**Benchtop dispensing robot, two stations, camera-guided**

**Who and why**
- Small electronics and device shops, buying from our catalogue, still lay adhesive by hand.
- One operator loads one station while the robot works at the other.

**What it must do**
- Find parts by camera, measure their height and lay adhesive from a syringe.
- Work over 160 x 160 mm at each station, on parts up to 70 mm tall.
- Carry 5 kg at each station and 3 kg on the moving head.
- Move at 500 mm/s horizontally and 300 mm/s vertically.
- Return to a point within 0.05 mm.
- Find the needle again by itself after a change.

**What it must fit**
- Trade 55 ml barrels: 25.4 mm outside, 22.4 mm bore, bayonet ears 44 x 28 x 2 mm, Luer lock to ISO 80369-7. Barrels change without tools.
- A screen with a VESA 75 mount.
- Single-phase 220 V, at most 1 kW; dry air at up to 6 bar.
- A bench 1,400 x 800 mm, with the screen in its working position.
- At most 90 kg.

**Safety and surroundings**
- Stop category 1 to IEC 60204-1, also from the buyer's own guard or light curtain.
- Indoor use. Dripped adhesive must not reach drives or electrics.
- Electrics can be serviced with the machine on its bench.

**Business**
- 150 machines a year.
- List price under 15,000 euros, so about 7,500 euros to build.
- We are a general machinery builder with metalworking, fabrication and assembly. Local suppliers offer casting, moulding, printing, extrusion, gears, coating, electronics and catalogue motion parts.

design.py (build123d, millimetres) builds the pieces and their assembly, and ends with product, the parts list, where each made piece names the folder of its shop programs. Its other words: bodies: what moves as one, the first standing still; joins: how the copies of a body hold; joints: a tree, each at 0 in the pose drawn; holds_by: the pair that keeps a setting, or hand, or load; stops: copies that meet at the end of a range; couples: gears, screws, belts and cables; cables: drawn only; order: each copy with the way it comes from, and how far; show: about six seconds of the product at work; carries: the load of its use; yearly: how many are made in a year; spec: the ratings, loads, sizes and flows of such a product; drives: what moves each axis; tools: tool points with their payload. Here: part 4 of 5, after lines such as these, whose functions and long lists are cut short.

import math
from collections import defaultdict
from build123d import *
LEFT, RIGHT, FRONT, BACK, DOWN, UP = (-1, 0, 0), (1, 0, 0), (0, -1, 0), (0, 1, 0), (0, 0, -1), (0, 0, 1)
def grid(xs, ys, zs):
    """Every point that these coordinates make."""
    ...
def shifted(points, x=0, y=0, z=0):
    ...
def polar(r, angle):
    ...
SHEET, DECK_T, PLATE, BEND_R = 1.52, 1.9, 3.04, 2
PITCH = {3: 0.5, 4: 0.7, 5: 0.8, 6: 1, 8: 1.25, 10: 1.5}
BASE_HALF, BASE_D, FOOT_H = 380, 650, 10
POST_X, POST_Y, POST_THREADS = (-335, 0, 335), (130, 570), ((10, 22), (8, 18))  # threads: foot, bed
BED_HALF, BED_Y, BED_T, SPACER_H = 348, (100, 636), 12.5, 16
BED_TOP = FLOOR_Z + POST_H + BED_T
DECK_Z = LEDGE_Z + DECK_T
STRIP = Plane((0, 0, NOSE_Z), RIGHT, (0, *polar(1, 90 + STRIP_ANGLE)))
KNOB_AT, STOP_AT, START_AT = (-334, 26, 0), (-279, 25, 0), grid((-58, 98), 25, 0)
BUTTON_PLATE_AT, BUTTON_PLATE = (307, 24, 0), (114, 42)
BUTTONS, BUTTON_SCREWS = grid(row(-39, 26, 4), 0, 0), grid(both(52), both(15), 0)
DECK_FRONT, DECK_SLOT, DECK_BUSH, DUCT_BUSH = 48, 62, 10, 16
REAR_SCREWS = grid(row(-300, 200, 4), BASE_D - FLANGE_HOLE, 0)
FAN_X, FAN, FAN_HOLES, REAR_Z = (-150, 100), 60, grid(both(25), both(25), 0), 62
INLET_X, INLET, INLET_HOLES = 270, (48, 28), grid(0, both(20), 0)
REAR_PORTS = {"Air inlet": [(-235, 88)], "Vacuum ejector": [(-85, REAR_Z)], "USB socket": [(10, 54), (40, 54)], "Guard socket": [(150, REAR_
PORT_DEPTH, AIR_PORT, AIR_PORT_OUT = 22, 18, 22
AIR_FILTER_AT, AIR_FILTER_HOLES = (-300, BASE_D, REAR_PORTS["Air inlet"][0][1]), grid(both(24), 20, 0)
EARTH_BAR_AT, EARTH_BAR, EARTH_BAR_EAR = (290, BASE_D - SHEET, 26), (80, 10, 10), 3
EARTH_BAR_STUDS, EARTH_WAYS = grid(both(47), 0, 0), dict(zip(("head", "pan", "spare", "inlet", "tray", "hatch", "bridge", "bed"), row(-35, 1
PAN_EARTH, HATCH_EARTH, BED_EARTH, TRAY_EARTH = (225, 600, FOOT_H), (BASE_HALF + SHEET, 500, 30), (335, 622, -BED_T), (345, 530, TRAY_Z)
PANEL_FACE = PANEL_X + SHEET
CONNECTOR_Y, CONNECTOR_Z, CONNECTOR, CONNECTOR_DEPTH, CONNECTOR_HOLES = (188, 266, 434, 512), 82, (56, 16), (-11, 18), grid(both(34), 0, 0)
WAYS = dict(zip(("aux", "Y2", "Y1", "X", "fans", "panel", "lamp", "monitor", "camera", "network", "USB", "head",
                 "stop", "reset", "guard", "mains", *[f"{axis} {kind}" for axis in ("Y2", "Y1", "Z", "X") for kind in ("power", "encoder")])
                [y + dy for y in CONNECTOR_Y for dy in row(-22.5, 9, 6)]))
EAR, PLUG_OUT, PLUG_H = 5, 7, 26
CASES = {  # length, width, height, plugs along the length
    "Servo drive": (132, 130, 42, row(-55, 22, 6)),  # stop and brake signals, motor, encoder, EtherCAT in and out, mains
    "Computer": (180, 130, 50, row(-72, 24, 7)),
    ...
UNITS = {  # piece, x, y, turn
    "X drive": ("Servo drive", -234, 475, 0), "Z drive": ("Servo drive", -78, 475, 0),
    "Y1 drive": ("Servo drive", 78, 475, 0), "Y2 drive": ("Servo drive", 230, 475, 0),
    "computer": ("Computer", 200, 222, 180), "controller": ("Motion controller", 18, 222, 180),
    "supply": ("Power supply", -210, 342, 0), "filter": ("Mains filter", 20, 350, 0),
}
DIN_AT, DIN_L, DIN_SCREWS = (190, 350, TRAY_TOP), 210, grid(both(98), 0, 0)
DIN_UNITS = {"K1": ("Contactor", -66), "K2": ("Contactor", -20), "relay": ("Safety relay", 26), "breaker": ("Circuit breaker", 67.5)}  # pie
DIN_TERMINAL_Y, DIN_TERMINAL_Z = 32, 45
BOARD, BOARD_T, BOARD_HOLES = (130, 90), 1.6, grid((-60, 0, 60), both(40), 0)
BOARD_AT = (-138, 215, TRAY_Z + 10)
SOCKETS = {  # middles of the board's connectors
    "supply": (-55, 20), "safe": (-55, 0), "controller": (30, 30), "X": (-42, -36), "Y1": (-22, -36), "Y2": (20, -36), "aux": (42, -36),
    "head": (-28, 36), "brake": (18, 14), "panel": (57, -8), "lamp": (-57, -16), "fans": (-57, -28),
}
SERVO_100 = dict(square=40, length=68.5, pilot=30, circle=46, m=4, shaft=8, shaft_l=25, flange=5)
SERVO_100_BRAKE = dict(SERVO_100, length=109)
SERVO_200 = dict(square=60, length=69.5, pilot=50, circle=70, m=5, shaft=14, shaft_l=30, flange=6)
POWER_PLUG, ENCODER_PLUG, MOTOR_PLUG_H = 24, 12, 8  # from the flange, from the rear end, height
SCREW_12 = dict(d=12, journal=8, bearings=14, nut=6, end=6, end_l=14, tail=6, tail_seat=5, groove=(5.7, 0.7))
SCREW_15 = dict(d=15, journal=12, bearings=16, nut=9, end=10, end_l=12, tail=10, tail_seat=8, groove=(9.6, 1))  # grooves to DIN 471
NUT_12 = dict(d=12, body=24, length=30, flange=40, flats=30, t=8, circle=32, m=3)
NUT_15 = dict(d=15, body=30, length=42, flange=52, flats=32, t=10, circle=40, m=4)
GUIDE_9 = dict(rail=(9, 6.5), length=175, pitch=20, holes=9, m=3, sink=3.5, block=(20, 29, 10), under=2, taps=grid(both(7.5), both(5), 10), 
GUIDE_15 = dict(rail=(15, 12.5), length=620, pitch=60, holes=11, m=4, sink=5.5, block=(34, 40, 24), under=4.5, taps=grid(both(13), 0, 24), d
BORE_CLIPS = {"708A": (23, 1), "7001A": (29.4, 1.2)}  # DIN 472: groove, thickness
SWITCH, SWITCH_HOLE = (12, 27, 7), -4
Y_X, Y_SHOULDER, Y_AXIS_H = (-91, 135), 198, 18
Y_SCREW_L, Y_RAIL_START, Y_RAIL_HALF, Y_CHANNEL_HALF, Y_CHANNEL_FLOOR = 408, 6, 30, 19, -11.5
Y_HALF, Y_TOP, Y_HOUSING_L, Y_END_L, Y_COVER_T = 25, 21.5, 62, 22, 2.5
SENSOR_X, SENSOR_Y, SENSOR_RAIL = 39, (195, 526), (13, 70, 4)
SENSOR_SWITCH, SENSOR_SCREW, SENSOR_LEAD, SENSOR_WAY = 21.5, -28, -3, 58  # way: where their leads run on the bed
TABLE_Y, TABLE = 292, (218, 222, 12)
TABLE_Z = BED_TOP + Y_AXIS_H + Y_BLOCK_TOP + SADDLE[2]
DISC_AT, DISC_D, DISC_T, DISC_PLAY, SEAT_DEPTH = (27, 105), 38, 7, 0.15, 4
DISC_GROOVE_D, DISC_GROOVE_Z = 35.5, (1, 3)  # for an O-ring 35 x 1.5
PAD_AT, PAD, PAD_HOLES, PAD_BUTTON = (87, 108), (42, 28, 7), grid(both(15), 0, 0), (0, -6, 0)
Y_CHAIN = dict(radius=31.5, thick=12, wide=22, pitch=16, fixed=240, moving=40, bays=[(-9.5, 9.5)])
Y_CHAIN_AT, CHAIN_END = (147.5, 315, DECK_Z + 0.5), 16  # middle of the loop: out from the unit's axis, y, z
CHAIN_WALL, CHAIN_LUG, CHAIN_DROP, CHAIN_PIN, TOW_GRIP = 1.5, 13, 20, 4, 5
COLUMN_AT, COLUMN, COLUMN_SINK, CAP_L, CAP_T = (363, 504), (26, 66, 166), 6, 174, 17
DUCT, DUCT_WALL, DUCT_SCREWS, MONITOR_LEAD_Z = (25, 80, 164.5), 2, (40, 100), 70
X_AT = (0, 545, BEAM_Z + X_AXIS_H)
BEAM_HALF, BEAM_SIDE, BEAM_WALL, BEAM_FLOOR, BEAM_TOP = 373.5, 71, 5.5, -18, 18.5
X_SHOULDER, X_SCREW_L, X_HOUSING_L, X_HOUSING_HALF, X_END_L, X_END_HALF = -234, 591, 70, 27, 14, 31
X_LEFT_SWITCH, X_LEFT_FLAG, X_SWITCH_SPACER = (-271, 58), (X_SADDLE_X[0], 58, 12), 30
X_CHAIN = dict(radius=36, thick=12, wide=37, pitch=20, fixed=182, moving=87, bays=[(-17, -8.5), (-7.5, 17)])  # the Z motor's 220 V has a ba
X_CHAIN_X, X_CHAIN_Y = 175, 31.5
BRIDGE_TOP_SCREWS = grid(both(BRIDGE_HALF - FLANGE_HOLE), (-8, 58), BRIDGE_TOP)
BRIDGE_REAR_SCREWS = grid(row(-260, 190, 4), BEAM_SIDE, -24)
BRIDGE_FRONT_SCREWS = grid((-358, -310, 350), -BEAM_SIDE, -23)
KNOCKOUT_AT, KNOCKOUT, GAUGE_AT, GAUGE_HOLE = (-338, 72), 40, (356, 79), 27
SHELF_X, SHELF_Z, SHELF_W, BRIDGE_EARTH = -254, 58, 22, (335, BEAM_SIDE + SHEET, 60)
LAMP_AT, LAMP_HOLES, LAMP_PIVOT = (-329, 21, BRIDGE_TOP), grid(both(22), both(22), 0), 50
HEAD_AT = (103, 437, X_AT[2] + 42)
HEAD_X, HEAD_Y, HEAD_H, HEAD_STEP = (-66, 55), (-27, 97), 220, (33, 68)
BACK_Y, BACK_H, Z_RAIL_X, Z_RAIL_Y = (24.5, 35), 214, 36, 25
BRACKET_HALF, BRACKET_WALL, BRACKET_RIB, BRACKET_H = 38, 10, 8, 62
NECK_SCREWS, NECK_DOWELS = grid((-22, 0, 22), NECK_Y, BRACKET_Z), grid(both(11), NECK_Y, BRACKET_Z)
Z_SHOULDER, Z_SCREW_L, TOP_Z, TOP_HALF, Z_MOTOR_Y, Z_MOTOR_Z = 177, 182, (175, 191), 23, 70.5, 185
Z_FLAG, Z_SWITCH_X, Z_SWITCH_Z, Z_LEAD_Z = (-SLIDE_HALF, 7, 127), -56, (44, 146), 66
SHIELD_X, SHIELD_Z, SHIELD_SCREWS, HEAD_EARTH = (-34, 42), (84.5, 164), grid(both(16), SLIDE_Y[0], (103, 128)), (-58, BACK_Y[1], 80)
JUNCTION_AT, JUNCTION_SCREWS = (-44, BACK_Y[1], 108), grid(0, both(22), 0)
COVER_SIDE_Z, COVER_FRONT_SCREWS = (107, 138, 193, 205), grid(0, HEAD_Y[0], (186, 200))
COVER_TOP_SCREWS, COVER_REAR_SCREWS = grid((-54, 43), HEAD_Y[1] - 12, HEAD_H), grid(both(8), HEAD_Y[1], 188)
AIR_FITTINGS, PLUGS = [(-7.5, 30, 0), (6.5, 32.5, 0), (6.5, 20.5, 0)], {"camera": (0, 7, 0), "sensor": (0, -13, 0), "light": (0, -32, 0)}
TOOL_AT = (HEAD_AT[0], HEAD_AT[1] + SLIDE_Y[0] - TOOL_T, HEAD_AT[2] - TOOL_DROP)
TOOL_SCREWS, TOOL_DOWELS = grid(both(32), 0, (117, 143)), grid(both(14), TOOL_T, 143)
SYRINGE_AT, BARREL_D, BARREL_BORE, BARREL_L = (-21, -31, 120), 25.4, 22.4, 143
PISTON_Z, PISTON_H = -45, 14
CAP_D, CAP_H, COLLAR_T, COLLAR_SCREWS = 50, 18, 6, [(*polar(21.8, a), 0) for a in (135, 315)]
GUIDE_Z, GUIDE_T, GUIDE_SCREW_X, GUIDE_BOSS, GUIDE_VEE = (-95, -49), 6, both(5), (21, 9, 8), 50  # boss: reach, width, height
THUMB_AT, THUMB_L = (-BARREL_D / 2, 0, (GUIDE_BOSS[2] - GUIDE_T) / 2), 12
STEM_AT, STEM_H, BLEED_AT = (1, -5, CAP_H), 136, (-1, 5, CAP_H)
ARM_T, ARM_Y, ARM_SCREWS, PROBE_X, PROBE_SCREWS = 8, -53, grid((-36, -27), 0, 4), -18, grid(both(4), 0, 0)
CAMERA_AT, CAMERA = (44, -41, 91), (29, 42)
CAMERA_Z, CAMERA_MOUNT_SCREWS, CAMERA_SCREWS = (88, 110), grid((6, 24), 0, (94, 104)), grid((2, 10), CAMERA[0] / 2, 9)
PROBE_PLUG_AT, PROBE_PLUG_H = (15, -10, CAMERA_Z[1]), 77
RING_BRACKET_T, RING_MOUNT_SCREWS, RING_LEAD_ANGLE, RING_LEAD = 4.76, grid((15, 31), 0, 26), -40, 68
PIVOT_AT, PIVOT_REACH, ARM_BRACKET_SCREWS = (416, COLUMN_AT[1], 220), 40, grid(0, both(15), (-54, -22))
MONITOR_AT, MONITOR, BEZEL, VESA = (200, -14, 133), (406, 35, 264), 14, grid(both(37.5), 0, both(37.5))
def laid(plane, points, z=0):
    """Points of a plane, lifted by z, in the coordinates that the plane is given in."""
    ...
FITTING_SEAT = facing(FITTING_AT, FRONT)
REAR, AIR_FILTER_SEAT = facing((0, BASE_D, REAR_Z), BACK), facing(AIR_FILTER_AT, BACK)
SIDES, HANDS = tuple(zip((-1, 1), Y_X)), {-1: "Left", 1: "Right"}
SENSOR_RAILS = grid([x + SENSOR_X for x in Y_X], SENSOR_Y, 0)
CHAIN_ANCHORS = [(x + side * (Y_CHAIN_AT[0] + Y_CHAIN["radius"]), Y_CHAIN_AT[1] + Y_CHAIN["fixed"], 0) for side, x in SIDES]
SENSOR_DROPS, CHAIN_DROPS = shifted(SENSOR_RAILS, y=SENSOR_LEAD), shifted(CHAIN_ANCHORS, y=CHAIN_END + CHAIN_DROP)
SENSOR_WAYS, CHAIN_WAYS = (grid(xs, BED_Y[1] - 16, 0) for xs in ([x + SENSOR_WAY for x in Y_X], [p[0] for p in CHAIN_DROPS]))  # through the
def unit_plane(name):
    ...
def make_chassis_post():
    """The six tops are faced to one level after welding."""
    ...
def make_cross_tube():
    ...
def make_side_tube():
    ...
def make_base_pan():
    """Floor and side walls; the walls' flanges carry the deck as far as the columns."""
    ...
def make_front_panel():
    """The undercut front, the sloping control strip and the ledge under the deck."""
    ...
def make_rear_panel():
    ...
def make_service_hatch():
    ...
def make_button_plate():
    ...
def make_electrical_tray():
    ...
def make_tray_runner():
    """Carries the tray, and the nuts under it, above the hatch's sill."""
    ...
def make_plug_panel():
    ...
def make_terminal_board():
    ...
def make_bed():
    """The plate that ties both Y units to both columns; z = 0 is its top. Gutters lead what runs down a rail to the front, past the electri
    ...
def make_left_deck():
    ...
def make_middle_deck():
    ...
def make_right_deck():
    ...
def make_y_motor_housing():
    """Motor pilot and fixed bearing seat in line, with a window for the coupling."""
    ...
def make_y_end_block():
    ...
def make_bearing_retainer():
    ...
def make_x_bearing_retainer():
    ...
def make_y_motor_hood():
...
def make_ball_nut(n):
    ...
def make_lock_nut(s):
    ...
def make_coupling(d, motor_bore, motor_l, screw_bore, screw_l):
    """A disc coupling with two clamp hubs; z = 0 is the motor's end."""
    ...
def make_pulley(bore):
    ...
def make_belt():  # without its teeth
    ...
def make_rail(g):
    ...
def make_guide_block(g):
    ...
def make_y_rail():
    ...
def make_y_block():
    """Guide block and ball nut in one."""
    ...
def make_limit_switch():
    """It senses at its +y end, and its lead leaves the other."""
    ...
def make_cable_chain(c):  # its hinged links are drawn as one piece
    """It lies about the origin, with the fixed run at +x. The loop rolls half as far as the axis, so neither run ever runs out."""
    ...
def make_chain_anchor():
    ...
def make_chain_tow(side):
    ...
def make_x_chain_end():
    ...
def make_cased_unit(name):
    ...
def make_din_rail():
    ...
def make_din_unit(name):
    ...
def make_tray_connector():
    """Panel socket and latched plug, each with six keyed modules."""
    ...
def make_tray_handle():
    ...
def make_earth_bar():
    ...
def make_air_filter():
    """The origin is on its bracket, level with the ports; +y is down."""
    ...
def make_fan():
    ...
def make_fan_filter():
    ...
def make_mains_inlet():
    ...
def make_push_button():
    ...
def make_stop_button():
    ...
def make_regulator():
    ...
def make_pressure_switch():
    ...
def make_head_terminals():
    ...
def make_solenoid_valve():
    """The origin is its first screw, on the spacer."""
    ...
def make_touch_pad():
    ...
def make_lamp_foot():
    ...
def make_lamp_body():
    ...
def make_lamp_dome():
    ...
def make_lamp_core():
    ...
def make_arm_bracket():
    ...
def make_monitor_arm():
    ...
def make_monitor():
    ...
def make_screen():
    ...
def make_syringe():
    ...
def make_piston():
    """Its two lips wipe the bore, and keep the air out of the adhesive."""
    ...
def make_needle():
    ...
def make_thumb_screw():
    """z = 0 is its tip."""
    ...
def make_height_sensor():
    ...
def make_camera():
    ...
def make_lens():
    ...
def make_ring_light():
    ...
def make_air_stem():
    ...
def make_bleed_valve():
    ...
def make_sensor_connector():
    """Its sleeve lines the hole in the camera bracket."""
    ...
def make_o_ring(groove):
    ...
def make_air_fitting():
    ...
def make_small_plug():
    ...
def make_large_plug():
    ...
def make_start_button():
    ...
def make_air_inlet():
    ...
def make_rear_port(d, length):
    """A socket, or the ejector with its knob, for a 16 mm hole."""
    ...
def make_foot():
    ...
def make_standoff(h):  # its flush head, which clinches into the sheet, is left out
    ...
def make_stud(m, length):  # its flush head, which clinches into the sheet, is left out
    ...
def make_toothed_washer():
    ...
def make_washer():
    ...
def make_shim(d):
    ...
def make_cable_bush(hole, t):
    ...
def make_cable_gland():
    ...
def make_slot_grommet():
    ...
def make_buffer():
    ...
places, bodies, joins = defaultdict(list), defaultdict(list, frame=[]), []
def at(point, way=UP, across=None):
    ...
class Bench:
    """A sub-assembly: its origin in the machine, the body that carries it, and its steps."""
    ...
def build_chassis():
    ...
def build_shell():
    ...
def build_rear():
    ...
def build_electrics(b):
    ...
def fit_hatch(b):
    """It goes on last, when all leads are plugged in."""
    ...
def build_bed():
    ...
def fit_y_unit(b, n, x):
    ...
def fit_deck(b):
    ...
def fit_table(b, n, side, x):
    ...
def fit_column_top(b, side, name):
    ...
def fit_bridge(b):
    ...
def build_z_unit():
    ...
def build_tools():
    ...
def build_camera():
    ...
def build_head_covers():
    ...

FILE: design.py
def fit_head(b):
    b.mount(build_z_unit())
    b.origin, b.body = HEAD_AT, "head"
    b.screws("Cap M6x20", NECK_SCREWS, UP, BRACKET_WALL)
    b.origin = X_AT
    loop = at((X_CHAIN_X, X_CHAIN_Y, X_ANCHOR_AT[2] + X_CHAIN["thick"] / 2 + X_CHAIN["radius"]), BACK, DOWN)
    ends = ((X_ANCHOR_AT, "frame"), (X_TOW_AT, "head"))
    b.steps.append({"put": [b.copy("X cable chain", loop, "frame"), *[b.copy("X chain end", Pos(point), body) for point, body in ends]], "path": [[0, 0, 6], [0, 80, 0]]})
    for point, body in ends:
        b.body = body
        b.several("Nut M3", shifted(shifted(X_CHAIN_STUDS, *point), z=CHAIN_WALL), UP)
    b.body = "frame"
    fit_bridge_covers(b)
    b.mount(build_tools(), FRONT, 40)
    b.origin, b.body = TOOL_AT, "tool"
    b.screws("Cap M4x10", TOOL_SCREWS, FRONT, -4)
    b.mount(build_camera(), FRONT, 90)
    b.screws("Cap M3x20", CAMERA_MOUNT_SCREWS, FRONT, 13.5)
    b.origin = shifted([TOOL_AT], *SYRINGE_AT)[0]
    b.put("Syringe", travel=180)
    b.several("Thumb screw", [p for z in GUIDE_Z for p in shifted([THUMB_AT], z=z)], LEFT)
    b.put("Needle", way=DOWN, travel=15)
    b.put("Piston", Pos(0, 0, PISTON_Z), travel=70, body="piston")
    c = Bench("syringe cap", b.origin, "tool")
    c.put("Syringe cap")
    c.put("Cap O ring", Pos(0, 0, sum(GROOVE_Z) / 2), DOWN, 15)
    c.put("Syringe collar", way=DOWN, travel=20)
    c.screws("Button M3x16", COLLAR_SCREWS, DOWN, COLLAR_T)
    c.put("Bleed valve", Pos(BLEED_AT))
    c.put("Air stem", Pos(STEM_AT))
    b.steps += [{"group": c.name, "steps": c.steps}, {"put": [f"@{c.name}"], "turn": {"at": b.origin, "axis": UP, "angle": 90}, "path": [[0, 0, 14], [0, -80, 0]]}]
    b.origin, b.body = HEAD_AT, "head"
    rear, cover = build_head_covers()
    b.mount(rear, BACK, 40)
    b.screws("Button M3x6", COVER_REAR_SCREWS, BACK)
    b.mount(cover, UP, HEAD_H + 10)
    for x, way in zip(HEAD_X, (LEFT, RIGHT)):
        b.screws("Button M3x6", grid(x, 30, COVER_SIDE_Z), way)
    b.screws("Button M3x6", COVER_FRONT_SCREWS, FRONT)
    b.screws("Button M3x6", COVER_TOP_SCREWS, UP)


def fit_bridge_covers(b):
    for side, name in ((-1, "Left end cover"), (1, "Right end cover")):
        e = Bench(name.lower(), X_AT)
        cover = e.put(name)
        e.clinch(3, [p for p in shifted(BRIDGE_TOP_SCREWS, z=-2 * SHEET) if p[0] * side > 0], DOWN, cover)
        if side > 0:
            e.several("Pressure switch", [(GAUGE_AT[0], -BEAM_SIDE - SHEET, GAUGE_AT[1])], FRONT, 40, (cover, "snap"))
        b.mount(e, (side, 0, 0), 100)
    b.screws("Button M4x8", BRIDGE_FRONT_SCREWS, FRONT, SHEET)
    t = Bench("bridge cover", X_AT)
    t.clinch(4, shifted(LAMP_HOLES, *shifted([LAMP_AT], z=-SHEET)[0]), DOWN, cover := t.put("Bridge cover"))
    t.earth_stud(BRIDGE_EARTH, FRONT, cover)
    s = Bench("cable shelf", X_AT)
    s.clinch(3, shifted(SHELF_SCREWS, y=-SHEET), FRONT, s.put("Cable shelf", Pos(SHELF_X, BEAM_SIDE, SHELF_Z)))
    t.mount(s, FRONT, 60)
    t.screws("Button M3x6", SHELF_SCREWS, BACK, SHEET)
    b.mount(t)
    b.screws("Button M3x6", BRIDGE_TOP_SCREWS, UP)
    b.screws("Button M4x8", BRIDGE_REAR_SCREWS, BACK, SHEET)
    lamp = Pos(LAMP_AT)
    b.step([b.copy("Lamp foot", lamp), b.copy("Lamp body", lamp * Pos(0, 0, LAMP_PIVOT), "lamp")] + [b.copy(n, lamp * Pos(0, 0, LAMP_PIVOT + 100), "lamp") for n in ("Lamp core", "Lamp dome")], UP, 30)
    b.screws("Button M4x12", shifted(LAMP_HOLES, *LAMP_AT), UP, 7)


def fit_monitor(b):
    b.origin, b.body = PIVOT_AT, "frame"
    b.step([b.copy("Arm bracket"), b.copy("Monitor arm", body="monitor")], RIGHT, 40)
    b.screws("Cap M6x16", shifted(ARM_BRACKET_SCREWS, -PIVOT_REACH), RIGHT, 8)
    b.body = "monitor"
    b.step([b.copy(name, Pos(MONITOR_AT)) for name in ("Monitor", "Screen")], FRONT, 40)
    b.screws("Button M4x10", shifted(VESA, *MONITOR_AT), BACK, 4)


def build_robot():
    b = Bench("robot")
    b.mount(build_shell())
    b.mount(build_chassis())
    b.several("Foot", grid(POST_X, POST_Y, FOOT_H), DOWN, 30)
    b.mount(build_bed())
    b.screws("Cap M8x20", grid(POST_X, POST_Y, BED_TOP), UP, -5)
    b.mount(build_rear(), BACK, 60)
    b.screws("Button M3x6", shifted(REAR_SCREWS, z=FOOT_H), DOWN)
    build_electrics(b)
    for n, x in enumerate(Y_X, 1):
        fit_y_unit(b, n, x)
    fit_deck(b)
    for n, (side, x) in enumerate(SIDES, 1):
        fit_table(b, n, side, x)
    fit_column_top(b, -1, "Left column cap")
    fit_column_top(b, 1, "Right column cap")
    fit_bridge(b)
    fit_head(b)
    fit_monitor(b)
    fit_hatch(b)
    return b.steps


order = build_robot()


# ======== Cables and air lines

POWER, SIGNAL, DATA, AIR, EARTH = "black rubber", "grey plastic", "#6a4a9c plastic", "#8fb4d6 plastic", "#9ab821 plastic"


def lead(d, finish, *runs):
    """A cable through runs of (body, corners); each corner is rounded to a little over three diameters."""
    through = []
    for body, corners in runs:
        points = [Vector(c) for c in corners]
        ways = [(b - a).normalized() for a, b in zip(points, points[1:])]
        marks = [(points[0], ways[0])]
        for corner, a, b in zip(points[1:], ways, ways[1:]):
            back = (3 * d + 1) * math.tan(math.radians(a.get_angle(b)) / 2)
            marks += [(corner - a * back, a), (corner + b * back, b)]
        marks.append((points[-1], ways[-1]))
        kept = [m for k, m in enumerate(marks) if k == 0 or (m[0] - marks[k - 1][0]).dot(m[1]) > 0.5]
        through += [[body, [round(v, 2) for v in p], [round(v, 4) for v in way]] for p, way in kept]
    return {"d": d, "finish": finish, "through": through}


def fixed(d, finish, *corners, body="frame"):
    return lead(d, finish, (body, corners))


def plug(unit, k):
    _, w, _, xs = CASES[UNITS[unit][0]]
    return laid(unit_plane(unit), [(xs[k], -w / 2 - PLUG_OUT, PLUG_H)])[0]


def terminal(unit, side, x=0):
    return (DIN_AT[0] + DIN_UNITS[unit][1] + x, DIN_AT[1] + side * DIN_TERMINAL_Y, DIN_AT[2] + DIN_TERMINAL_Z)


def socket(name):
    return shifted([(*SOCKETS[name], BOARD_T)], *BOARD_AT)[0]


def under_bed(start, level, *plan):
    """Up from a plug, then along a plan at one height."""
    return [start, (*start[:2], level), *[(p[0], p[1], level) for p in plan]]


def link(d, finish, a, b, level, *plan):
    return fixed(d, finish, *under_bed(a, level, *plan, b), b)


def to_panel(d, finish, start, way, level):
    """On the tray, from a unit to the back of its way in the plug panel."""
    x, y = PANEL_FACE + CONNECTOR_DEPTH[0], WAYS[way]
    return fixed(d, finish, *under_bed(start, level), (x - 3 * d - 6, y, CONNECTOR_Z), (x, y, CONNECTOR_Z))


def from_panel(way, lane, level, *onward, side=1):
    """From a plug behind the hatch, along the right wall and round the chassis post: to the rear (1) or the front (-1), clear of the tray's way out."""
    x, y, start = LANE_X + LANE_PITCH * lane, sum(POST_Y) / 2 + side * (LANE_Y + LANE_PITCH * lane), WAYS[way]
    corners = [(PANEL_FACE + CONNECTOR_DEPTH[1], start, CONNECTOR_Z), (x, start, CONNECTOR_Z), (x, start + side * min(50, abs(y - start) / 2), level), (x, y, level)]
    return corners + [(along, y, level) for along in onward]


def to_strip(point, depth):
    """The last corners of a lead that enters a control from behind."""
    return laid(STRIP, [point], -depth - 24) + laid(STRIP, [point], -depth)


def to_control(d, way, lane, level, point, depth):
    along = [point[0] + 30] if point[0] < BUTTON_PLATE_AT[0] / 2 else []
    return fixed(d, SIGNAL, *from_panel(way, lane, level, *along, side=-1), *to_strip(point, depth))


def to_rear(d, finish, way, lane, x, z, depth=PORT_DEPTH):
    return fixed(d, finish, *from_panel(way, lane, z, x), (x, BASE_D - depth, z))


def up_to(corners, top):
    return [*corners, (*corners[-1][:2], top)]


def from_earth_bar(way, y):
    x, rear, z = shifted([EARTH_BAR_AT], EARTH_WAYS[way], -EARTH_BAR[2])[0]
    return [(x, rear, z), (x, y, z)]


def through_x_chain(d, finish, feed, lane, *onward):
    """Up the left duct, along the tray and round the chain."""
    y, low, r = X_AT[1] + X_CHAIN_Y + lane, X_AT[2] + X_ANCHOR_AT[2] + X_CHAIN["thick"] / 2 + 1, X_CHAIN["radius"]
    cable = fixed(d, finish, *up_to(feed, low), (-290, feed[-1][1], low), (-200, y, low), (X_ANCHOR_AT[0] + CHAIN_END / 2, y, low))
    cable["through"] += [["head", [X_CHAIN_X, y, low], RIGHT], ["head", [X_CHAIN_X + r, y, low + r], UP]]
    cable["through"] += lead(d, finish, ("head", [(X_CHAIN_X, y, low + 2 * r), (onward[0], y, low + 2 * r), *onward[1:]]))["through"]
    return cable


def onto_bed(way, lane, level, hole, *plan):
    """Up through the bed behind the tray, and forward under the deck."""
    return from_panel(way, lane, level, hole[0]) + under_bed((*hole[:2], level), BED_TOP + 6, *plan)


def through_y_chain(n, side, x, lane, level):
    """The lead of a table's touch pad."""
    drop, z, r = CHAIN_DROPS[n - 1], Y_CHAIN_AT[2] + Y_CHAIN["wide"] / 2, Y_CHAIN["radius"]
    pad, tow_x, body = (x + side * PAD_AT[0], TABLE_Y + PAD_AT[1]), x + side * TOW_AT[0], f"table {n}"
    cable = fixed(2.5, SIGNAL, *up_to(onto_bed("aux", lane, level, CHAIN_WAYS[n - 1], drop), z), (*CHAIN_ANCHORS[n - 1][:2], z))
    cable["through"] += [[body, [drop[0], Y_CHAIN_AT[1], z], FRONT], [body, [drop[0] - side * r, Y_CHAIN_AT[1] - r, z], [-side, 0, 0]]]
    cable["through"] += fixed(2.5, SIGNAL, (tow_x, Y_CHAIN_AT[1], z), (tow_x, pad[1], z), (*pad, z), (*pad, TABLE_Z + TABLE[2] - SEAT_DEPTH), body=body)["through"]
    return cable


def to_y_motor(d, finish, way, lane, level, x, back):
    y = Y_SHOULDER - Y_HOUSING_L - back
    return fixed(d, finish, *from_panel(way, lane, level, x + 80, side=-1), (x, y, level), (x, y, BED_TOP + Y_AXIS_H - SERVO_100["square"] / 2 - MOTOR_PLUG_H))


def to_y_switch(n, k, lane, level):
    """k is 0 for the front switch and 1 for the rear one."""
    (x, y, _), hole, z = SENSOR_RAILS[2 * n - 2 + k], shifted(SENSOR_WAYS, 2 - 4 * k)[n - 1], DECK_Z + SENSOR_RAIL[2] + SWITCH[2] / 2
    drop = (x, y + SENSOR_LEAD)
    return fixed(2.5, SIGNAL, *up_to(onto_bed(f"Y{n}", lane, level, hole, (hole[0], drop[1]), drop), z), (x, y + SENSOR_SWITCH - SWITCH[1] / 2, z))


def up_right_duct(way, lane, level, y, top):
    corners = from_panel(way, lane, level)[:-1]
    return up_to([*corners, (corners[-1][0], y, level)], top)


def to_monitor(d, level, across):
    """From the gland it hangs in a loop behind the monitor, long enough for the whole swivel."""
    y, z = COLUMN_AT[1] + (COLUMN[1] + DUCT[1]) / 2 + across, DECK_Z + MONITOR_LEAD_Z
    cable = fixed(d, POWER, *up_right_duct("monitor", 0, level, y, z), (BASE_HALF + 10, y, z))
    x, back, height = shifted([PIVOT_AT], MONITOR_AT[0] - 90 + 4 * across, MONITOR_AT[1], MONITOR_AT[2] - 60)[0]
    cable["through"] += [["monitor", [x + 40, back + 35, height - 50], [0, 0.3, 1]], ["monitor", [x, back, height], FRONT]]
    return cable


def in_head(point):
    return shifted([point], *HEAD_AT)[0]


def in_tool(point):
    return shifted([point], *TOOL_AT)[0]


def in_syringe(point):
    return in_tool(shifted([point], *SYRINGE_AT)[0])


def fitting(point, out):
    return in_head(laid(FITTING_SEAT, [point], PLATE + out)[0])


def to_fitting(point, x, z, y):
    """Through the window in the back plate and down to the rear of a fitting."""
    end = fitting(point, -8)
    return [(x, HEAD_AT[1] + BACK_Y[0] - 4, z), (end[0], y, z), (end[0], y, end[2]), end]


def z_loop(d, finish, point, out, crest, sag, end, way=DOWN):
    """A free loop from the fitting plate to a tool, long enough for the bottom of the Z stroke."""
    return {"d": d, "finish": finish, "through": [["head", fitting(point, out), FRONT], ["head", *crest], ["tool", *sag], ["tool", in_tool(end), way]]}


def port(name, dx=0):
    x, z = REAR_PORTS[name][0]
    return [(x + dx, BASE_D - PORT_DEPTH, z), (x + dx, HOSE_Y, z)]


def from_regulator(dx, x, level):
    """Back along the left wall."""
    return [*to_strip(shifted([KNOB_AT], dx)[0], 45)[::-1], (x, 105, level), (x, HOSE_Y, level)]


LANE_X, LANE_Y, LANE_PITCH, HOSE_Y = 356, 240, 6, 612.8
DUCT_INNER, DUCT_OUTER, CHAIN_CABLE = COLUMN_AT[0] - 5, COLUMN_AT[0] + 5, 4.8
X_FLANGE, X_PLUG_Z = X_SHOULDER - X_HOUSING_L, X_AT[2] + SERVO_200["square"] / 2 + MOTOR_PLUG_H
X_POWER, X_ENCODER = (X_FLANGE - POWER_PLUG, X_AT[1]), (X_FLANGE - SERVO_200["length"] + ENCODER_PLUG, X_AT[1])
X_SWITCH_LEAD = shifted([(*X_LEFT_SWITCH, BEAM_FLOOR + X_SWITCH_SPACER + SWITCH[2] / 2)], -SWITCH[1] / 2, *X_AT[1:])[0]
Z_POWER, Z_ENCODER = (in_head((-SERVO_100["square"] / 2 - MOTOR_PLUG_H, Z_MOTOR_Y, Z_MOTOR_Z - back)) for back in (POWER_PLUG, SERVO_100_BRAKE["length"] - ENCODER_PLUG))
GAUGE_BACK = (GAUGE_AT[0], X_AT[1] - BEAM_SIDE - SHEET + 26, X_AT[2] + GAUGE_AT[1])
LAMP_FOOT = shifted([LAMP_AT], *X_AT)[0]
LAMP_LEAD_Z = LAMP_FOOT[2] - 24  # inside the left end cover, above the X motor's leads and clear of all cut edges
BRIDGE_STUD, EARTH_Z = shifted([BRIDGE_EARTH], 0, X_AT[1] - 12, X_AT[2])[0], EARTH_BAR_AT[2]
HEAD_STRIP_Y, Z_LEAD = HEAD_AT[1] + JUNCTION_AT[1] + 14, HEAD_AT[2] + Z_LEAD_Z
RING_LEAD_END = shifted([(*polar(RING_LEAD, RING_LEAD_ANGLE), -8)], *CAMERA_AT[:2])[0]
KEYS = shifted(BUTTONS, *BUTTON_PLATE_AT)

# Supply rails
#   220 V, 6 A: fused inlet with switch > breaker > filter > 24 V supply, and > contactors K1 and K2 in series > four drives (X 1.6 A rated and 5.8 A peak, the others 0.9 and 3.1 A)
#   24 V, 6 A: supply > computer and monitor, motion controller, safety relay, terminal board (2 A fuse: sensors, fans, lamp, ring light)
#   48 V, 0.1 A: the computer's PoE port > camera, in its data cable
#   Safe 24 V, 0.5 A: safety relay > terminal board > Z brake and dispensing valve
#   Earth: inlet > earth bar, one wire to a terminal > tray, pan, hatch, bed, bridge cover and head; the rear panel through the bar's studs, the other covers through screws on masked seats
# Every cable but the earth wires is a multicore with its own return
# Motors and encoders: each has its drive, a power cable with earth and an encoder cable; the controller reaches the drives by one EtherCAT line
# Stop circuit, category 1: the stop button's two contacts and the guard socket's two channels > safety relay
#   At once: the quick-stop input of each drive, the controller's RUN input and the safe 24 V drop, so the axes brake within 10 mm, the valve vents and the Z brake closes
#   After 0.1 s: both STO channels of each drive, and both contactors
#   Nothing restarts before the right-hand panel button is pressed; this reset passes the contactors' mirror contacts, so a welded one blocks it
# Z brake: lifted only while the safe 24 V is on and the Z drive's brake output says that its motor holds
# Tables and head run in the open, with pinch points between them: the workplace's guard or light curtain goes into the guard socket
# Limit switches, touch pads, pressure switch, start buttons and three keys: inputs of the terminal board, passed to the controller by one cable
# Z brake, valve, ring light, Z switches and height sensor: terminal board > one multicore through the X chain > head terminals
# The X chain carries chain-grade cables of 4.8 mm at most, and bends them to 7.5 diameters
# Keyboard and mouse for teaching: two USB sockets on the rear panel
# To draw the tray: take off the hatch, pull four plugs and the earth wire, and undo three screws; cable ties are not drawn
# Air: shut-off valve and filter outside > regulator > pressure switch, and > valve on the head > syringe cap; two fittings on the head are spare
#   Between shots the valve joins the syringe to the ejector, whose slight vacuum holds thin adhesives back
cables = [
    # On the tray: mains
    to_panel(6, POWER, terminal("breaker", 1), "mains", 90),
    link(6, POWER, terminal("breaker", -1), plug("filter", 2), 92),
    link(6, POWER, plug("filter", 1), terminal("K1", -1, -14), 88, (60, 296)),
    link(6, POWER, plug("filter", 0), plug("supply", 4), 68),
    link(6, POWER, terminal("K1", 1, -14), terminal("K2", -1, -14), 88),
    link(6, POWER, terminal("K2", 1, -15), plug("X drive", 5), 88),
    link(6, POWER, terminal("K2", 1, -6), plug("Z drive", 5), 88, (150, 425)),
    link(6, POWER, terminal("K2", 1, 6), plug("Y1 drive", 5), 92),
    link(6, POWER, terminal("K2", 1, 15), plug("Y2 drive", 5), 92),
    # 24 V
    link(4, POWER, plug("supply", 0), socket("supply"), 70),
    link(4, POWER, plug("supply", 1), plug("computer", 6), 94),
    link(4, POWER, plug("supply", 2), plug("controller", 2), 76),
    link(3, POWER, plug("supply", 3), terminal("relay", -1, -6), 80, (150, 303)),
    # Stop circuit
    *[to_panel(d, SIGNAL, terminal("relay", 1, x), way, level) for d, x, way, level in ((4, 20, "stop", 80), (3, 14, "reset", 82), (4, 8, "guard", 80))],
    *[link(3, SIGNAL, terminal("relay", 1, x), plug(f"{axis} drive", 0), level, *plan)
      for axis, x, level, plan in (("X", -20, 94, [(170, 392)]), ("Z", -14, 84, [(170, 396)]), ("Y1", -8, 84, [(170, 412)]), ("Y2", -2, 80, []))],
    link(3, SIGNAL, terminal("relay", -1, -18), terminal("K2", -1, 5), 80),
    link(3, SIGNAL, terminal("relay", -1, -12), terminal("K1", -1, 10), 86),
    link(3, POWER, terminal("relay", -1, 2), socket("safe"), 84),
    link(3, SIGNAL, shifted([plug("Z drive", 0)], 5)[0], socket("brake"), 60),
    # Control
    link(5, DATA, plug("computer", 5), plug("controller", 0), 80),
    link(5, DATA, plug("controller", 1), plug("X drive", 3), 82),
    *[link(5, DATA, plug(f"{a} drive", 4), plug(f"{b} drive", 3), level, ((plug(f"{a} drive", 4)[0] + plug(f"{b} drive", 3)[0]) / 2, 422))
      for a, b, level in (("X", "Z", 70), ("Z", "Y1", 68), ("Y1", "Y2", 80))],
    link(6, SIGNAL, plug("controller", 3), socket("controller"), 70),
    # To the plug panel
    *[to_panel(d, finish, plug(f"{axis} drive", k), f"{axis} {kind}", level)
      for axis, levels in (("X", (76, 92)), ("Z", (76, 88)), ("Y1", (76, 94)), ("Y2", (94, 68)))
      for (d, finish, k, kind), level in zip(((6, POWER, 1, "power"), (5, DATA, 2, "encoder")), levels)],
    *[to_panel(4, SIGNAL, socket(way), way, level) for way, level in (("aux", 70), ("Y2", 80), ("Y1", 92), ("X", 84), ("fans", 80), ("panel", 80), ("lamp", 90), ("head", 94))],
    *[to_panel(d, finish, plug("computer", k), way, level)
      for k, (d, finish, way, level) in enumerate(((5, POWER, "monitor", 94), (4, POWER, "monitor", 94), (4, DATA, "camera", 74), (5, DATA, "network", 76), (4, DATA, "USB", 94)))],
    # From the plug panel: rear
    to_rear(6, POWER, "mains", 2, INLET_X, REAR_Z, 24),
    to_rear(5, DATA, "network", 1, *REAR_PORTS["Network socket"][0]),
    to_rear(4, SIGNAL, "guard", 0, *REAR_PORTS["Guard socket"][0]),
    *[to_rear(4, DATA, "USB", lane, *point) for lane, point in zip((1, 2), REAR_PORTS["USB socket"])],
    *[to_rear(2.5, POWER, "fans", lane, x + 29, 54, SHEET + 20) for lane, x in zip((0, 3), FAN_X)],
    # Front controls
    to_control(4, "stop", 0, 55, STOP_AT, 42),
    *[to_control(4, "panel", lane, 55, point, 26) for lane, point in zip((1, 2), START_AT)],
    *[to_control(4, way, lane, 48, point, 30) for lane, (way, point) in enumerate(zip(("panel", "panel", "panel", "reset"), KEYS))],
    # Y axes
    *[to_y_motor(6, POWER, f"Y{n} power", 0, level, x, POWER_PLUG) for n, x, level in zip((1, 2), Y_X, (65, 73))],
    *[to_y_motor(5, DATA, f"Y{n} encoder", 1, level, x, SERVO_100["length"] - ENCODER_PLUG) for n, x, level in zip((1, 2), Y_X, (65, 73))],
    *[to_y_switch(n, k, lane - k, level) for n, lane, level in ((1, 2, 47), (2, 1, 41)) for k in (0, 1)],
    *[through_y_chain(n, *SIDES[n - 1], lane, level) for n, lane, level in ((1, 0, 47), (2, 2, 41))],
    # Bridge
    fixed(6, POWER, *up_to(from_panel("X power", 0, 68.5, -DUCT_OUTER), X_PLUG_Z + 22), (*X_POWER, X_PLUG_Z + 22), (*X_POWER, X_PLUG_Z)),
    fixed(5, DATA, *up_to(from_panel("X encoder", 1, 68.5, -DUCT_OUTER), X_PLUG_Z + 32), (*X_ENCODER, X_PLUG_Z + 32), (*X_ENCODER, X_PLUG_Z)),
    fixed(2.5, SIGNAL, *up_to(from_panel("X", 2, 68.5, -DUCT_OUTER), X_SWITCH_LEAD[2]), X_SWITCH_LEAD),
    fixed(3, SIGNAL, *up_to(from_panel("lamp", 3, 68.5, -DUCT_OUTER), LAMP_LEAD_Z), (*LAMP_FOOT[:2], LAMP_LEAD_Z), LAMP_FOOT),
    fixed(2.5, SIGNAL, *up_right_duct("X", 2, 88, 597, 370), (DUCT_OUTER, 525, 370), (DUCT_OUTER, 478, 354), (264, 478, 356.5), (264, 497, 356.5), (280.5, 497, 356.5)),
    fixed(3, SIGNAL, *up_right_duct("aux", 1, 88, 604, GAUGE_BACK[2] + 7), (GAUGE_BACK[0], 530, GAUGE_BACK[2] + 7), *shifted([GAUGE_BACK], z=7)),
    to_monitor(5, 88, -3),
    to_monitor(4, 83, 3),
    # Through the X chain
    through_x_chain(CHAIN_CABLE, POWER, from_panel("Z power", 0, 75, -DUCT_INNER), -11.3, 58, (48, Z_POWER[1], 412), (48, *Z_POWER[1:]), Z_POWER),
    through_x_chain(CHAIN_CABLE, POWER, from_panel("Z encoder", 1, 75, -DUCT_INNER), -4.7, 52, (54, 513, 408), (54, 513, Z_ENCODER[2]), (Z_ENCODER[0], 513, Z_ENCODER[2])),
    through_x_chain(CHAIN_CABLE, POWER, from_panel("head", 2, 75, -DUCT_INNER), 0.7, 46, (59, 521, 412), (59, 521, 476), (59, HEAD_STRIP_Y, 476)),
    through_x_chain(4, POWER, from_panel("camera", 3, 75, -DUCT_INNER), 5.7, 40, (49, 526, 412), (49, 526, 568), *to_fitting(PLUGS["camera"], 64, 568, 429)),
    # Head
    fixed(3, POWER, (64, HEAD_STRIP_Y, 488), (64, 502, 488), (64, 502, Z_POWER[2] - 4), (Z_POWER[0], 502, Z_POWER[2] - 4), body="head"),
    fixed(2.5, SIGNAL, (55, HEAD_STRIP_Y, 464), (55, 496, 464), (55, 496, 424), (26, 510, 424), (26, 510, 414), body="head"),
    fixed(2.5, SIGNAL, (53, 478, 459), (53, 478, 452), (47, 478, Z_LEAD), (47, 458, Z_LEAD), (47, 458, 425.5), body="head"),
    fixed(2.5, SIGNAL, (53, 478, 493), (53, 478, 553), (53, 458, 553), (47, 458, 540), (47, 458, 527.5), body="head"),
    fixed(3, SIGNAL, (58, 481, 493), (58, 481, 556), *to_fitting(PLUGS["sensor"], 58, 556, 433), body="head"),
    fixed(3, SIGNAL, (63, 481, 493), (63, 481, 553), *to_fitting(PLUGS["light"], 63, 553, 426), body="head"),
    z_loop(4, SIGNAL, PLUGS["camera"], 40, ((92, 338, 578), (1, 0, 0.8)), ((142, 362, 565), (0, 0.2, -1)), shifted([CAMERA_AT], -5, 0, CAMERA[1] + 11)[0]),
    z_loop(4, SIGNAL, PLUGS["sensor"], 40, ((90, 346, 553), (1, 0.2, 0.9)), ((120, 390, 553), (0, 0.4, -1)), shifted([PROBE_PLUG_AT], z=PROBE_PLUG_H)[0]),
    z_loop(4, SIGNAL, PLUGS["light"], 40, ((130, 335, 520), (1, 0, 0.1)), ((228, 315, 380), (0.1, -0.1, -1)), RING_LEAD_END, (*polar(-1, RING_LEAD_ANGLE), 0)),
    fixed(4, SIGNAL, *map(in_tool, [(*PROBE_PLUG_AT[:2], CAMERA_Z[0]), (*PROBE_PLUG_AT[:2], 74), (4, -50, 76), (PROBE_X, ARM_Y - 7, 76), (PROBE_X, ARM_Y - 7, 58)]), body="tool"),
    # Earth
    fixed(2.5, EARTH, *from_earth_bar("inlet", 617), (INLET_X + 15, 617, REAR_Z), (INLET_X + 15, BASE_D - 24, REAR_Z)),
    fixed(2.5, EARTH, *from_earth_bar("pan", 615), (*PAN_EARTH[:2], FOOT_H + 22), *shifted([PAN_EARTH], z=12)),
    fixed(2.5, EARTH, *from_earth_bar("tray", 590), (357, 590, EARTH_Z), (357, TRAY_EARTH[1], EARTH_Z + 3), (TRAY_EARTH[0] + 2, TRAY_EARTH[1], EARTH_Z + 3)),
    fixed(2.5, EARTH, *from_earth_bar("hatch", 596), (372, 596, EARTH_Z), (372, HATCH_EARTH[1] + 2, HATCH_EARTH[2])),
    fixed(2.5, EARTH, *from_earth_bar("bed", BED_EARTH[1]), (*BED_EARTH[:2], 50), *shifted([BED_EARTH], z=BED_TOP - 2.2)),
    fixed(2.5, EARTH, *from_earth_bar("bridge", HOSE_Y), *up_to([(DUCT_OUTER, HOSE_Y, EARTH_Z)], BRIDGE_STUD[2]), *shifted([BRIDGE_STUD], y=-25), BRIDGE_STUD),
    through_x_chain(2.5, EARTH, [*from_earth_bar("head", 622), (-300, 622, EARTH_Z), (-DUCT_INNER, 585, EARTH_Z)], -15.4, 60, (55, 530, 404), (46, 499, 410), (46, 499, 448),
                    in_head(shifted([HEAD_EARTH], y=2.2)[0])),
    # Air
    fixed(6, AIR, *laid(AIR_FILTER_SEAT, [(AIR_PORT, 0, AIR_PORT_OUT), (REAR_PORTS["Air inlet"][0][0] - AIR_PORT - AIR_FILTER_AT[0], 0, AIR_PORT_OUT)])),
    fixed(4, AIR, *from_regulator(-6, -374, 56), (-300, HOSE_Y, 56), *port("Air inlet", -3)[::-1]),
    fixed(4, AIR, *port("Air inlet", 3), *port("Vacuum ejector", -3)[::-1]),
    fixed(4, AIR, *from_regulator(0, -366, 34), *up_to([(DUCT_INNER, HOSE_Y, 34)], GAUGE_BACK[2] - 4), *shifted([GAUGE_BACK], z=-4)),
    through_x_chain(4, AIR, from_regulator(6, -360, 48), 10.3, 30, (30, 548, 404), (30, 530, 404)),
    through_x_chain(3, AIR, [*port("Vacuum ejector", 3), (-120, HOSE_Y, 50), (-354.5, HOSE_Y, 50)], 14.6, 22, (22, 548, 404), (22, 530, 404)),
    fixed(4, AIR, (37, 491, 408), (50, 491, 408), (50, 491, 450), (44, 491, 470), (44, 491, 525), (55.5, 490, 540), (55.5, 490, 564), fitting(AIR_FITTINGS[0], -8), body="head"),
    z_loop(4, AIR, AIR_FITTINGS[0], 13, ((44, 358, 596), (-0.1, -0.2, 1)), ((66, 362, 642), (1, 0.4, 0)), shifted([SYRINGE_AT], *shifted([STEM_AT], z=STEM_H)[0])[0]),
]


def copies(piece, shape):
    return [place * shape for place in places[piece]]


if __name__ == "__main__":
    assembly = Compound(children=[
        *copies("Base pan", make_base_pan()),  # Base pan
        *copies("Front panel", make_front_panel()),  # Front panel
        *copies("Clinch nut M3", make_clinch_nut(3)),  # Clinch nut M3
        *copies("Tray runner", make_tray_runner()),  # Tray runner
        *copies("Earth stud", make_stud(4, 12)),  # Earth stud
        *copies("Toothed washer", make_toothed_washer()),  # Toothed washer
        *copies("Earth nut", make_nut(4, 7, 3.2)),  # Earth nut
        *copies("Button plate", make_button_plate()),  # Button plate
        *copies("Push button", make_push_button()),  # Push button
        *copies("Panel nut M16", make_nut(16, 19, 3)),  # Panel nut M16
        *copies("Start button", make_start_button()),  # Start button
        *copies("Stop button", make_stop_button()),  # Stop button
        *copies("Panel nut M22", make_nut(22, 27, 4)),  # Panel nut M22
        *copies("Air regulator", make_regulator()),  # Air regulator
        *copies("Chassis post", make_chassis_post()),  # Chassis post
        *copies("Cross tube", make_cross_tube()),  # Cross tube
        *copies("Side tube", make_side_tube()),  # Side tube
        *copies("Foot", make_foot()),  # Foot
        *copies("Rear panel", make_rear_panel()),  # Rear panel
        *copies("Mains inlet", make_mains_inlet()),  # Mains inlet
        *copies("Fan", make_fan()),  # Fan

        *copies("Fan filter", make_fan_filter()),  # Fan filter
        *copies("Air inlet", make_air_inlet()),  # Air inlet
        *copies("Network socket", make_rear_port(12, 9)),  # Network socket
        *copies("Guard socket", make_rear_port(15, 22)),  # Guard socket
        *copies("USB socket", make_rear_port(17, 2)),  # USB socket
        *copies("Vacuum ejector", make_rear_port(13, 16)),  # Vacuum ejector
        *copies("Air filter", make_air_filter()),  # Air filter
        *copies("Earth bar", make_earth_bar()),  # Earth bar
        *copies("Bed", make_bed()),  # Bed
        *copies("Dowel", make_dowel()),  # Dowel
        *copies("Left column", make_left_column()),  # Left column
        *copies("Right column", make_right_column()),  # Right column
        *copies("Deck spacer", make_spacer(SPACER_H)),  # Deck spacer
        *copies("Electrical tray", make_electrical_tray()),  # Electrical tray
        *copies("Clinch nut M4", make_clinch_nut(4)),  # Clinch nut M4
        *copies("Board standoff", make_standoff(10)),  # Board standoff
        *copies("Plug panel", make_plug_panel()),  # Plug panel
        *copies("Tray handle", make_tray_handle()),  # Tray handle
        *copies("Tray connector", make_tray_connector()),  # Tray connector
        *copies("Mounting rail", make_din_rail()),  # Mounting rail
        *copies("Contactor", make_din_unit("Contactor")),  # Contactor
        *copies("Safety relay", make_din_unit("Safety relay")),  # Safety relay
        *copies("Circuit breaker", make_din_unit("Circuit breaker")),  # Circuit breaker
        *copies("Servo drive", make_cased_unit("Servo drive")),  # Servo drive
        *copies("Computer", make_cased_unit("Computer")),  # Computer
        *copies("Motion controller", make_cased_unit("Motion controller")),  # Motion controller
        *copies("Power supply", make_cased_unit("Power supply")),  # Power supply
        *copies("Mains filter", make_cased_unit("Mains filter")),  # Mains filter
        *copies("Terminal board", make_terminal_board()),  # Terminal board
        *copies("Service hatch", make_service_hatch()),  # Service hatch
        *copies("Left deck", make_left_deck()),  # Left deck
        *copies("Deck cable bush", make_cable_bush(DECK_BUSH, DECK_T)),  # Deck cable bush
        *copies("Middle deck", make_middle_deck()),  # Middle deck
        *copies("Right deck", make_right_deck()),  # Right deck
        *copies("Sensor rail", make_sensor_rail()),  # Sensor rail
        *copies("Limit switch", make_limit_switch()),  # Limit switch
        *copies("Chain anchor", make_chain_anchor()),  # Chain anchor
        *copies("Y rail", make_y_rail()),  # Y rail
        *copies("Y block", make_y_block()),  # Y block
        *copies("Y ball screw", make_ball_screw(SCREW_12, Y_SCREW_L)),  # Y ball screw
        *copies("Y motor housing", make_y_motor_housing()),  # Y motor housing
        *copies("Circlip 22", make_circlip(*BORE_CLIPS["708A"], 18.5)),  # Circlip 22
        *copies("Bearing 708A inner ring", make_inner_ring("708A")),  # Bearing 708A inner ring
        *copies("Bearing 708A outer ring", make_outer_ring("708A")),  # Bearing 708A outer ring
        *copies("Shim 22", make_shim(22)),  # Shim 22
        *copies("Bearing retainer", make_bearing_retainer()),  # Bearing retainer
        *copies("Buffer", make_buffer()),  # Buffer
        *copies("Lock nut M8", make_lock_nut(SCREW_12)),  # Lock nut M8
        *copies("Y coupling", make_coupling(20, SERVO_100["shaft"], 12, SCREW_12["end"], 12)),  # Y coupling
        *copies("Y motor stator", make_stator(SERVO_100)),  # Y motor stator
        *copies("Y motor rotor", make_rotor(SERVO_100)),  # Y motor rotor
        *copies("Bearing 686 inner ring", make_inner_ring("686")),  # Bearing 686 inner ring
        *copies("Bearing 686 outer ring", make_outer_ring("686")),  # Bearing 686 outer ring
        *copies("Circlip 6", make_circlip(*SCREW_12["groove"], 8.1)),  # Circlip 6
        *copies("Y end block", make_y_end_block()),  # Y end block
        *copies("Y motor hood", make_y_motor_hood()),  # Y motor hood
        *copies("Y saddle", make_y_saddle()),  # Y saddle
        *copies("Switch flag", make_switch_flag()),  # Switch flag
        *copies("Y cover", make_y_cover()),  # Y cover
        *copies("Left table", make_left_table()),  # Left table
        *copies("Calibration disc", make_calibration_disc()),  # Calibration disc
        *copies("Disc O ring", make_o_ring(DISC_GROOVE_D)),  # Disc O ring
        *copies("Touch pad", make_touch_pad()),  # Touch pad
        *copies("Left chain tow", make_chain_tow(-1)),  # Left chain tow
        *copies("Y cable chain", make_cable_chain(Y_CHAIN)),  # Y cable chain
        *copies("Right table", make_right_table()),  # Right table
        *copies("Right chain tow", make_chain_tow(1)),  # Right chain tow
        *copies("Left column cap", make_left_column_cap()),  # Left column cap
        *copies("Knee", make_knee()),  # Knee
        *copies("Cable duct", make_cable_duct()),  # Cable duct
        *copies("Duct cable bush", make_cable_bush(DUCT_BUSH, DUCT_WALL)),  # Duct cable bush
        *copies("Right column cap", make_right_column_cap()),  # Right column cap
        *copies("Cable gland", make_cable_gland()),  # Cable gland
        *copies("Gland nut", make_nut(16, 20, 4)),  # Gland nut
        *copies("X beam", make_x_beam()),  # X beam
        *copies("X rail", make_rail(GUIDE_15)),  # X rail
        *copies("X guide block", make_guide_block(GUIDE_15)),  # X guide block
        *copies("Switch spacer", make_spacer(X_SWITCH_SPACER)),  # Switch spacer
        *copies("X ball screw", make_ball_screw(SCREW_15, X_SCREW_L)),  # X ball screw
        *copies("X ball nut", make_ball_nut(NUT_15)),  # X ball nut
        *copies("X saddle", make_x_saddle()),  # X saddle
        *copies("Long switch flag", make_long_switch_flag()),  # Long switch flag
        *copies("Bearing 6000 inner ring", make_inner_ring("6000")),  # Bearing 6000 inner ring
        *copies("Bearing 6000 outer ring", make_outer_ring("6000")),  # Bearing 6000 outer ring
        *copies("Circlip 10", make_circlip(*SCREW_15["groove"], 13.5)),  # Circlip 10
        *copies("X end block", make_x_end_block()),  # X end block
        *copies("X motor housing", make_x_motor_housing()),  # X motor housing
        *copies("Circlip 28", make_circlip(*BORE_CLIPS["7001A"], 24)),  # Circlip 28
        *copies("Bearing 7001A inner ring", make_inner_ring("7001A")),  # Bearing 7001A inner ring
        *copies("Bearing 7001A outer ring", make_outer_ring("7001A")),  # Bearing 7001A outer ring
        *copies("Shim 28", make_shim(28)),  # Shim 28
        *copies("X bearing retainer", make_x_bearing_retainer()),  # X bearing retainer
        *copies("Lock nut M12", make_lock_nut(SCREW_15)),  # Lock nut M12
        *copies("X coupling", make_coupling(30, SERVO_200["shaft"], 19, SCREW_15["end"], 13)),  # X coupling
        *copies("X motor stator", make_stator(SERVO_200)),  # X motor stator
        *copies("X motor rotor", make_rotor(SERVO_200)),  # X motor rotor
        *copies("X cover", make_x_cover()),  # X cover
        *copies("Cradle stud", make_stud(3, 10)),  # Cradle stud
        *copies("X chain tray", make_x_chain_tray()),  # X chain tray
        *copies("Chain stud", make_stud(3, 6)),  # Chain stud
        *copies("X chain end", make_x_chain_end()),  # X chain end
        *copies("Nut M3", make_nut(3, 5.5, 2.4)),  # Nut M3
        *copies("Switch cradle", make_switch_cradle()),  # Switch cradle
        *copies("Z back plate", make_z_back_plate()),  # Z back plate
        *copies("Z rail", make_rail(GUIDE_9)),  # Z rail
        *copies("Z guide block", make_guide_block(GUIDE_9)),  # Z guide block
        *copies("Z ball screw", make_ball_screw(SCREW_12, Z_SCREW_L)),  # Z ball screw
        *copies("Z ball nut", make_ball_nut(NUT_12)),  # Z ball nut
        *copies("Z slide", make_z_slide()),  # Z slide
        *copies("Z shield", make_z_shield()),  # Z shield
        *copies("Z foot block", make_z_foot_block()),  # Z foot block
        *copies("Z top plate", make_z_top_plate()),  # Z top plate
        *copies("Z motor stator", make_stator(SERVO_100_BRAKE)),  # Z motor stator
        *copies("Z motor rotor", make_rotor(SERVO_100_BRAKE)),  # Z motor rotor
        *copies("Washer", make_washer()),  # Washer
        *copies("Nylon insert nut", make_nut(4, 7, 5)),  # Nylon insert nut
        *copies("Screw pulley", make_pulley(SCREW_12["end"])),  # Screw pulley
        *copies("Motor pulley", make_pulley(SERVO_100["shaft"])),  # Motor pulley
        *copies("Z belt", make_belt()),  # Z belt
        *copies("Head terminals", make_head_terminals()),  # Head terminals
        *copies("Head bracket", make_head_bracket()),  # Head bracket
        *copies("Chain arm", make_chain_arm()),  # Chain arm
        *copies("Valve spacer", make_valve_spacer()),  # Valve spacer
        *copies("Solenoid valve", make_solenoid_valve()),  # Solenoid valve
        *copies("X cable chain", make_cable_chain(X_CHAIN)),  # X cable chain
        *copies("Left end cover", make_left_end_cover()),  # Left end cover
        *copies("Right end cover", make_right_end_cover()),  # Right end cover
        *copies("Pressure switch", make_pressure_switch()),  # Pressure switch
        *copies("Bridge cover", make_bridge_cover()),  # Bridge cover
        *copies("Cable shelf", make_cable_shelf()),  # Cable shelf
        *copies("Lamp foot", make_lamp_foot()),  # Lamp foot
        *copies("Lamp body", make_lamp_body()),  # Lamp body
        *copies("Lamp core", make_lamp_core()),  # Lamp core
        *copies("Lamp dome", make_lamp_dome()),  # Lamp dome
        *copies("Tool plate", make_tool_plate()),  # Tool plate
        *copies("Syringe guide", make_syringe_guide()),  # Syringe guide
        *copies("Probe arm", make_probe_arm()),  # Probe arm
        *copies("Height sensor", make_height_sensor()),  # Height sensor
        *copies("Tie block", make_tie_block()),  # Tie block
        *copies("Light bracket", make_light_bracket()),  # Light bracket
        *copies("Ring light", make_ring_light()),  # Ring light
        *copies("Camera bracket", make_camera_bracket()),  # Camera bracket
        *copies("Camera", make_camera()),  # Camera
        *copies("Lens", make_lens()),  # Lens
        *copies("Sensor connector", make_sensor_connector()),  # Sensor connector
        *copies("Syringe collar", make_syringe_collar()),  # Syringe collar
        *copies("Syringe", make_syringe()),  # Syringe
        *copies("Thumb screw", make_thumb_screw()),  # Thumb screw
        *copies("Piston", make_piston()),  # Piston
        *copies("Needle", make_needle()),  # Needle
        *copies("Syringe cap", make_syringe_cap()),  # Syringe cap
        *copies("Cap O ring", make_o_ring(GROOVE_D)),  # Cap O ring
        *copies("Bleed valve", make_bleed_valve()),  # Bleed valve
        *copies("Air stem", make_air_stem()),  # Air stem
        *copies("Head rear cover", make_head_rear_cover()),  # Head rear cover
        *copies("Head cover", make_head_cover()),  # Head cover
        *copies("Slot grommet", make_slot_grommet()),  # Slot grommet
        *copies("Fitting plate", make_fitting_plate()),  # Fitting plate
        *copies("Air fitting", make_air_fitting()),  # Air fitting
        *copies("Panel nut M8", make_nut(8, 10, 2)),  # Panel nut M8
        *copies("Small plug", make_small_plug()),  # Small plug
        *copies("Large plug", make_large_plug()),  # Large plug
        *copies("Arm bracket", make_arm_bracket()),  # Arm bracket
        *copies("Monitor arm", make_monitor_arm()),  # Monitor arm
        *copies("Monitor", make_monitor()),  # Monitor
        *copies("Screen", make_screen()),  # Screen
        *copies("Button screw M3x6", make_screw("Button", 3, 6)),  # Button screw M3x6
        *copies("Button screw M3x8", make_screw("Button", 3, 8)),  # Button screw M3x8
        *copies("Button screw M3x10", make_screw("Button", 3, 10)),  # Button screw M3x10
        *copies("Button screw M3x12", make_screw("Button", 3, 12)),  # Button screw M3x12
        *copies("Button screw M3x16", make_screw("Button", 3, 16)),  # Button screw M3x16
        *copies("Button screw M3x20", make_screw("Button", 3, 20)),  # Button screw M3x20
        *copies("Button screw M4x6", make_screw("Button", 4, 6)),  # Button screw M4x6
        *copies("Button screw M4x8", make_screw("Button", 4, 8)),  # Button screw M4x8
        *copies("Button screw M4x10", make_screw("Button", 4, 10)),  # Button screw M4x10
        *copies("Button screw M4x12", make_screw("Button", 4, 12)),  # Button screw M4x12
        *copies("Button screw M5x12", make_screw("Button", 5, 12)),  # Button screw M5x12
        *copies("Cap screw M3x8", make_screw("Cap", 3, 8)),  # Cap screw M3x8
        *copies("Cap screw M3x10", make_screw("Cap", 3, 10)),  # Cap screw M3x10
        *copies("Cap screw M3x16", make_screw("Cap", 3, 16)),  # Cap screw M3x16
        *copies("Cap screw M3x20", make_screw("Cap", 3, 20)),  # Cap screw M3x20
        *copies("Cap screw M3x45", make_screw("Cap", 3, 45)),  # Cap screw M3x45
        *copies("Cap screw M4x8", make_screw("Cap", 4, 8)),  # Cap screw M4x8
        *copies("Cap screw M4x10", make_screw("Cap", 4, 10)),  # Cap screw M4x10
        *copies("Cap screw M4x12", make_screw("Cap", 4, 12)),  # Cap screw M4x12
        *copies("Cap screw M4x16", make_screw("Cap", 4, 16)),  # Cap screw M4x16
        *copies("Cap screw M4x20", make_screw("Cap", 4, 20)),  # Cap screw M4x20
        *copies("Cap screw M4x40", make_screw("Cap", 4, 40)),  # Cap screw M4x40
        *copies("Cap screw M5x16", make_screw("Cap", 5, 16)),  # Cap screw M5x16
        *copies("Cap screw M5x20", make_screw("Cap", 5, 20)),  # Cap screw M5x20
        *copies("Cap screw M5x30", make_screw("Cap", 5, 30)),  # Cap screw M5x30
        *copies("Cap screw M6x16", make_screw("Cap", 6, 16)),  # Cap screw M6x16
        *copies("Cap screw M6x20", make_screw("Cap", 6, 20)),  # Cap screw M6x20
        *copies("Cap screw M8x20", make_screw("Cap", 8, 20)),  # Cap screw M8x20
        *copies("Cap screw M8x25", make_screw("Cap", 8, 25)),  # Cap screw M8x25
        *copies("Countersunk screw M5x12", make_screw("Countersunk", 5, 12)),  # Countersunk screw M5x12
    ])


def made(name, material, finish):
    return name, {"folder": name.lower().replace(" ", "_"), "material": material, "finish": finish}


def bought(name, grams, finish, threads=(), **more):
    return {"bought": name, "grams": grams, "finish": finish, **({"threads": list(threads)} if threads else {}), **more}


def thread(male, d, pitch, z0, z1):
    return [{"male": male, "d": d, "pitch": pitch, "from": [0, 0, z0], "to": [0, 0, z1]}]


def taps(points, way, m, depth):
    return [{"male": False, "d": m, "pitch": PITCH[m], "from": list(p), "to": list(Vector(p) + Vector(way) * depth)} for p in points]


ALLOY, PROFILE, ALLOY_SHEET, STEEL, STEEL_SHEET = "aluminium 6061-T6", "aluminium 6063-T6", "aluminium 5052-H32", "mild steel S235", "steel DC01"
WHITE, GREY, BLACK, BRIGHT = "#f4f4f4 paint", "#55565a paint", "#1b1b1c paint", "aluminium"
GREY_ANODISED, BLACK_ANODISED = "#55565a anodised aluminium", "#1b1b1c anodised aluminium"
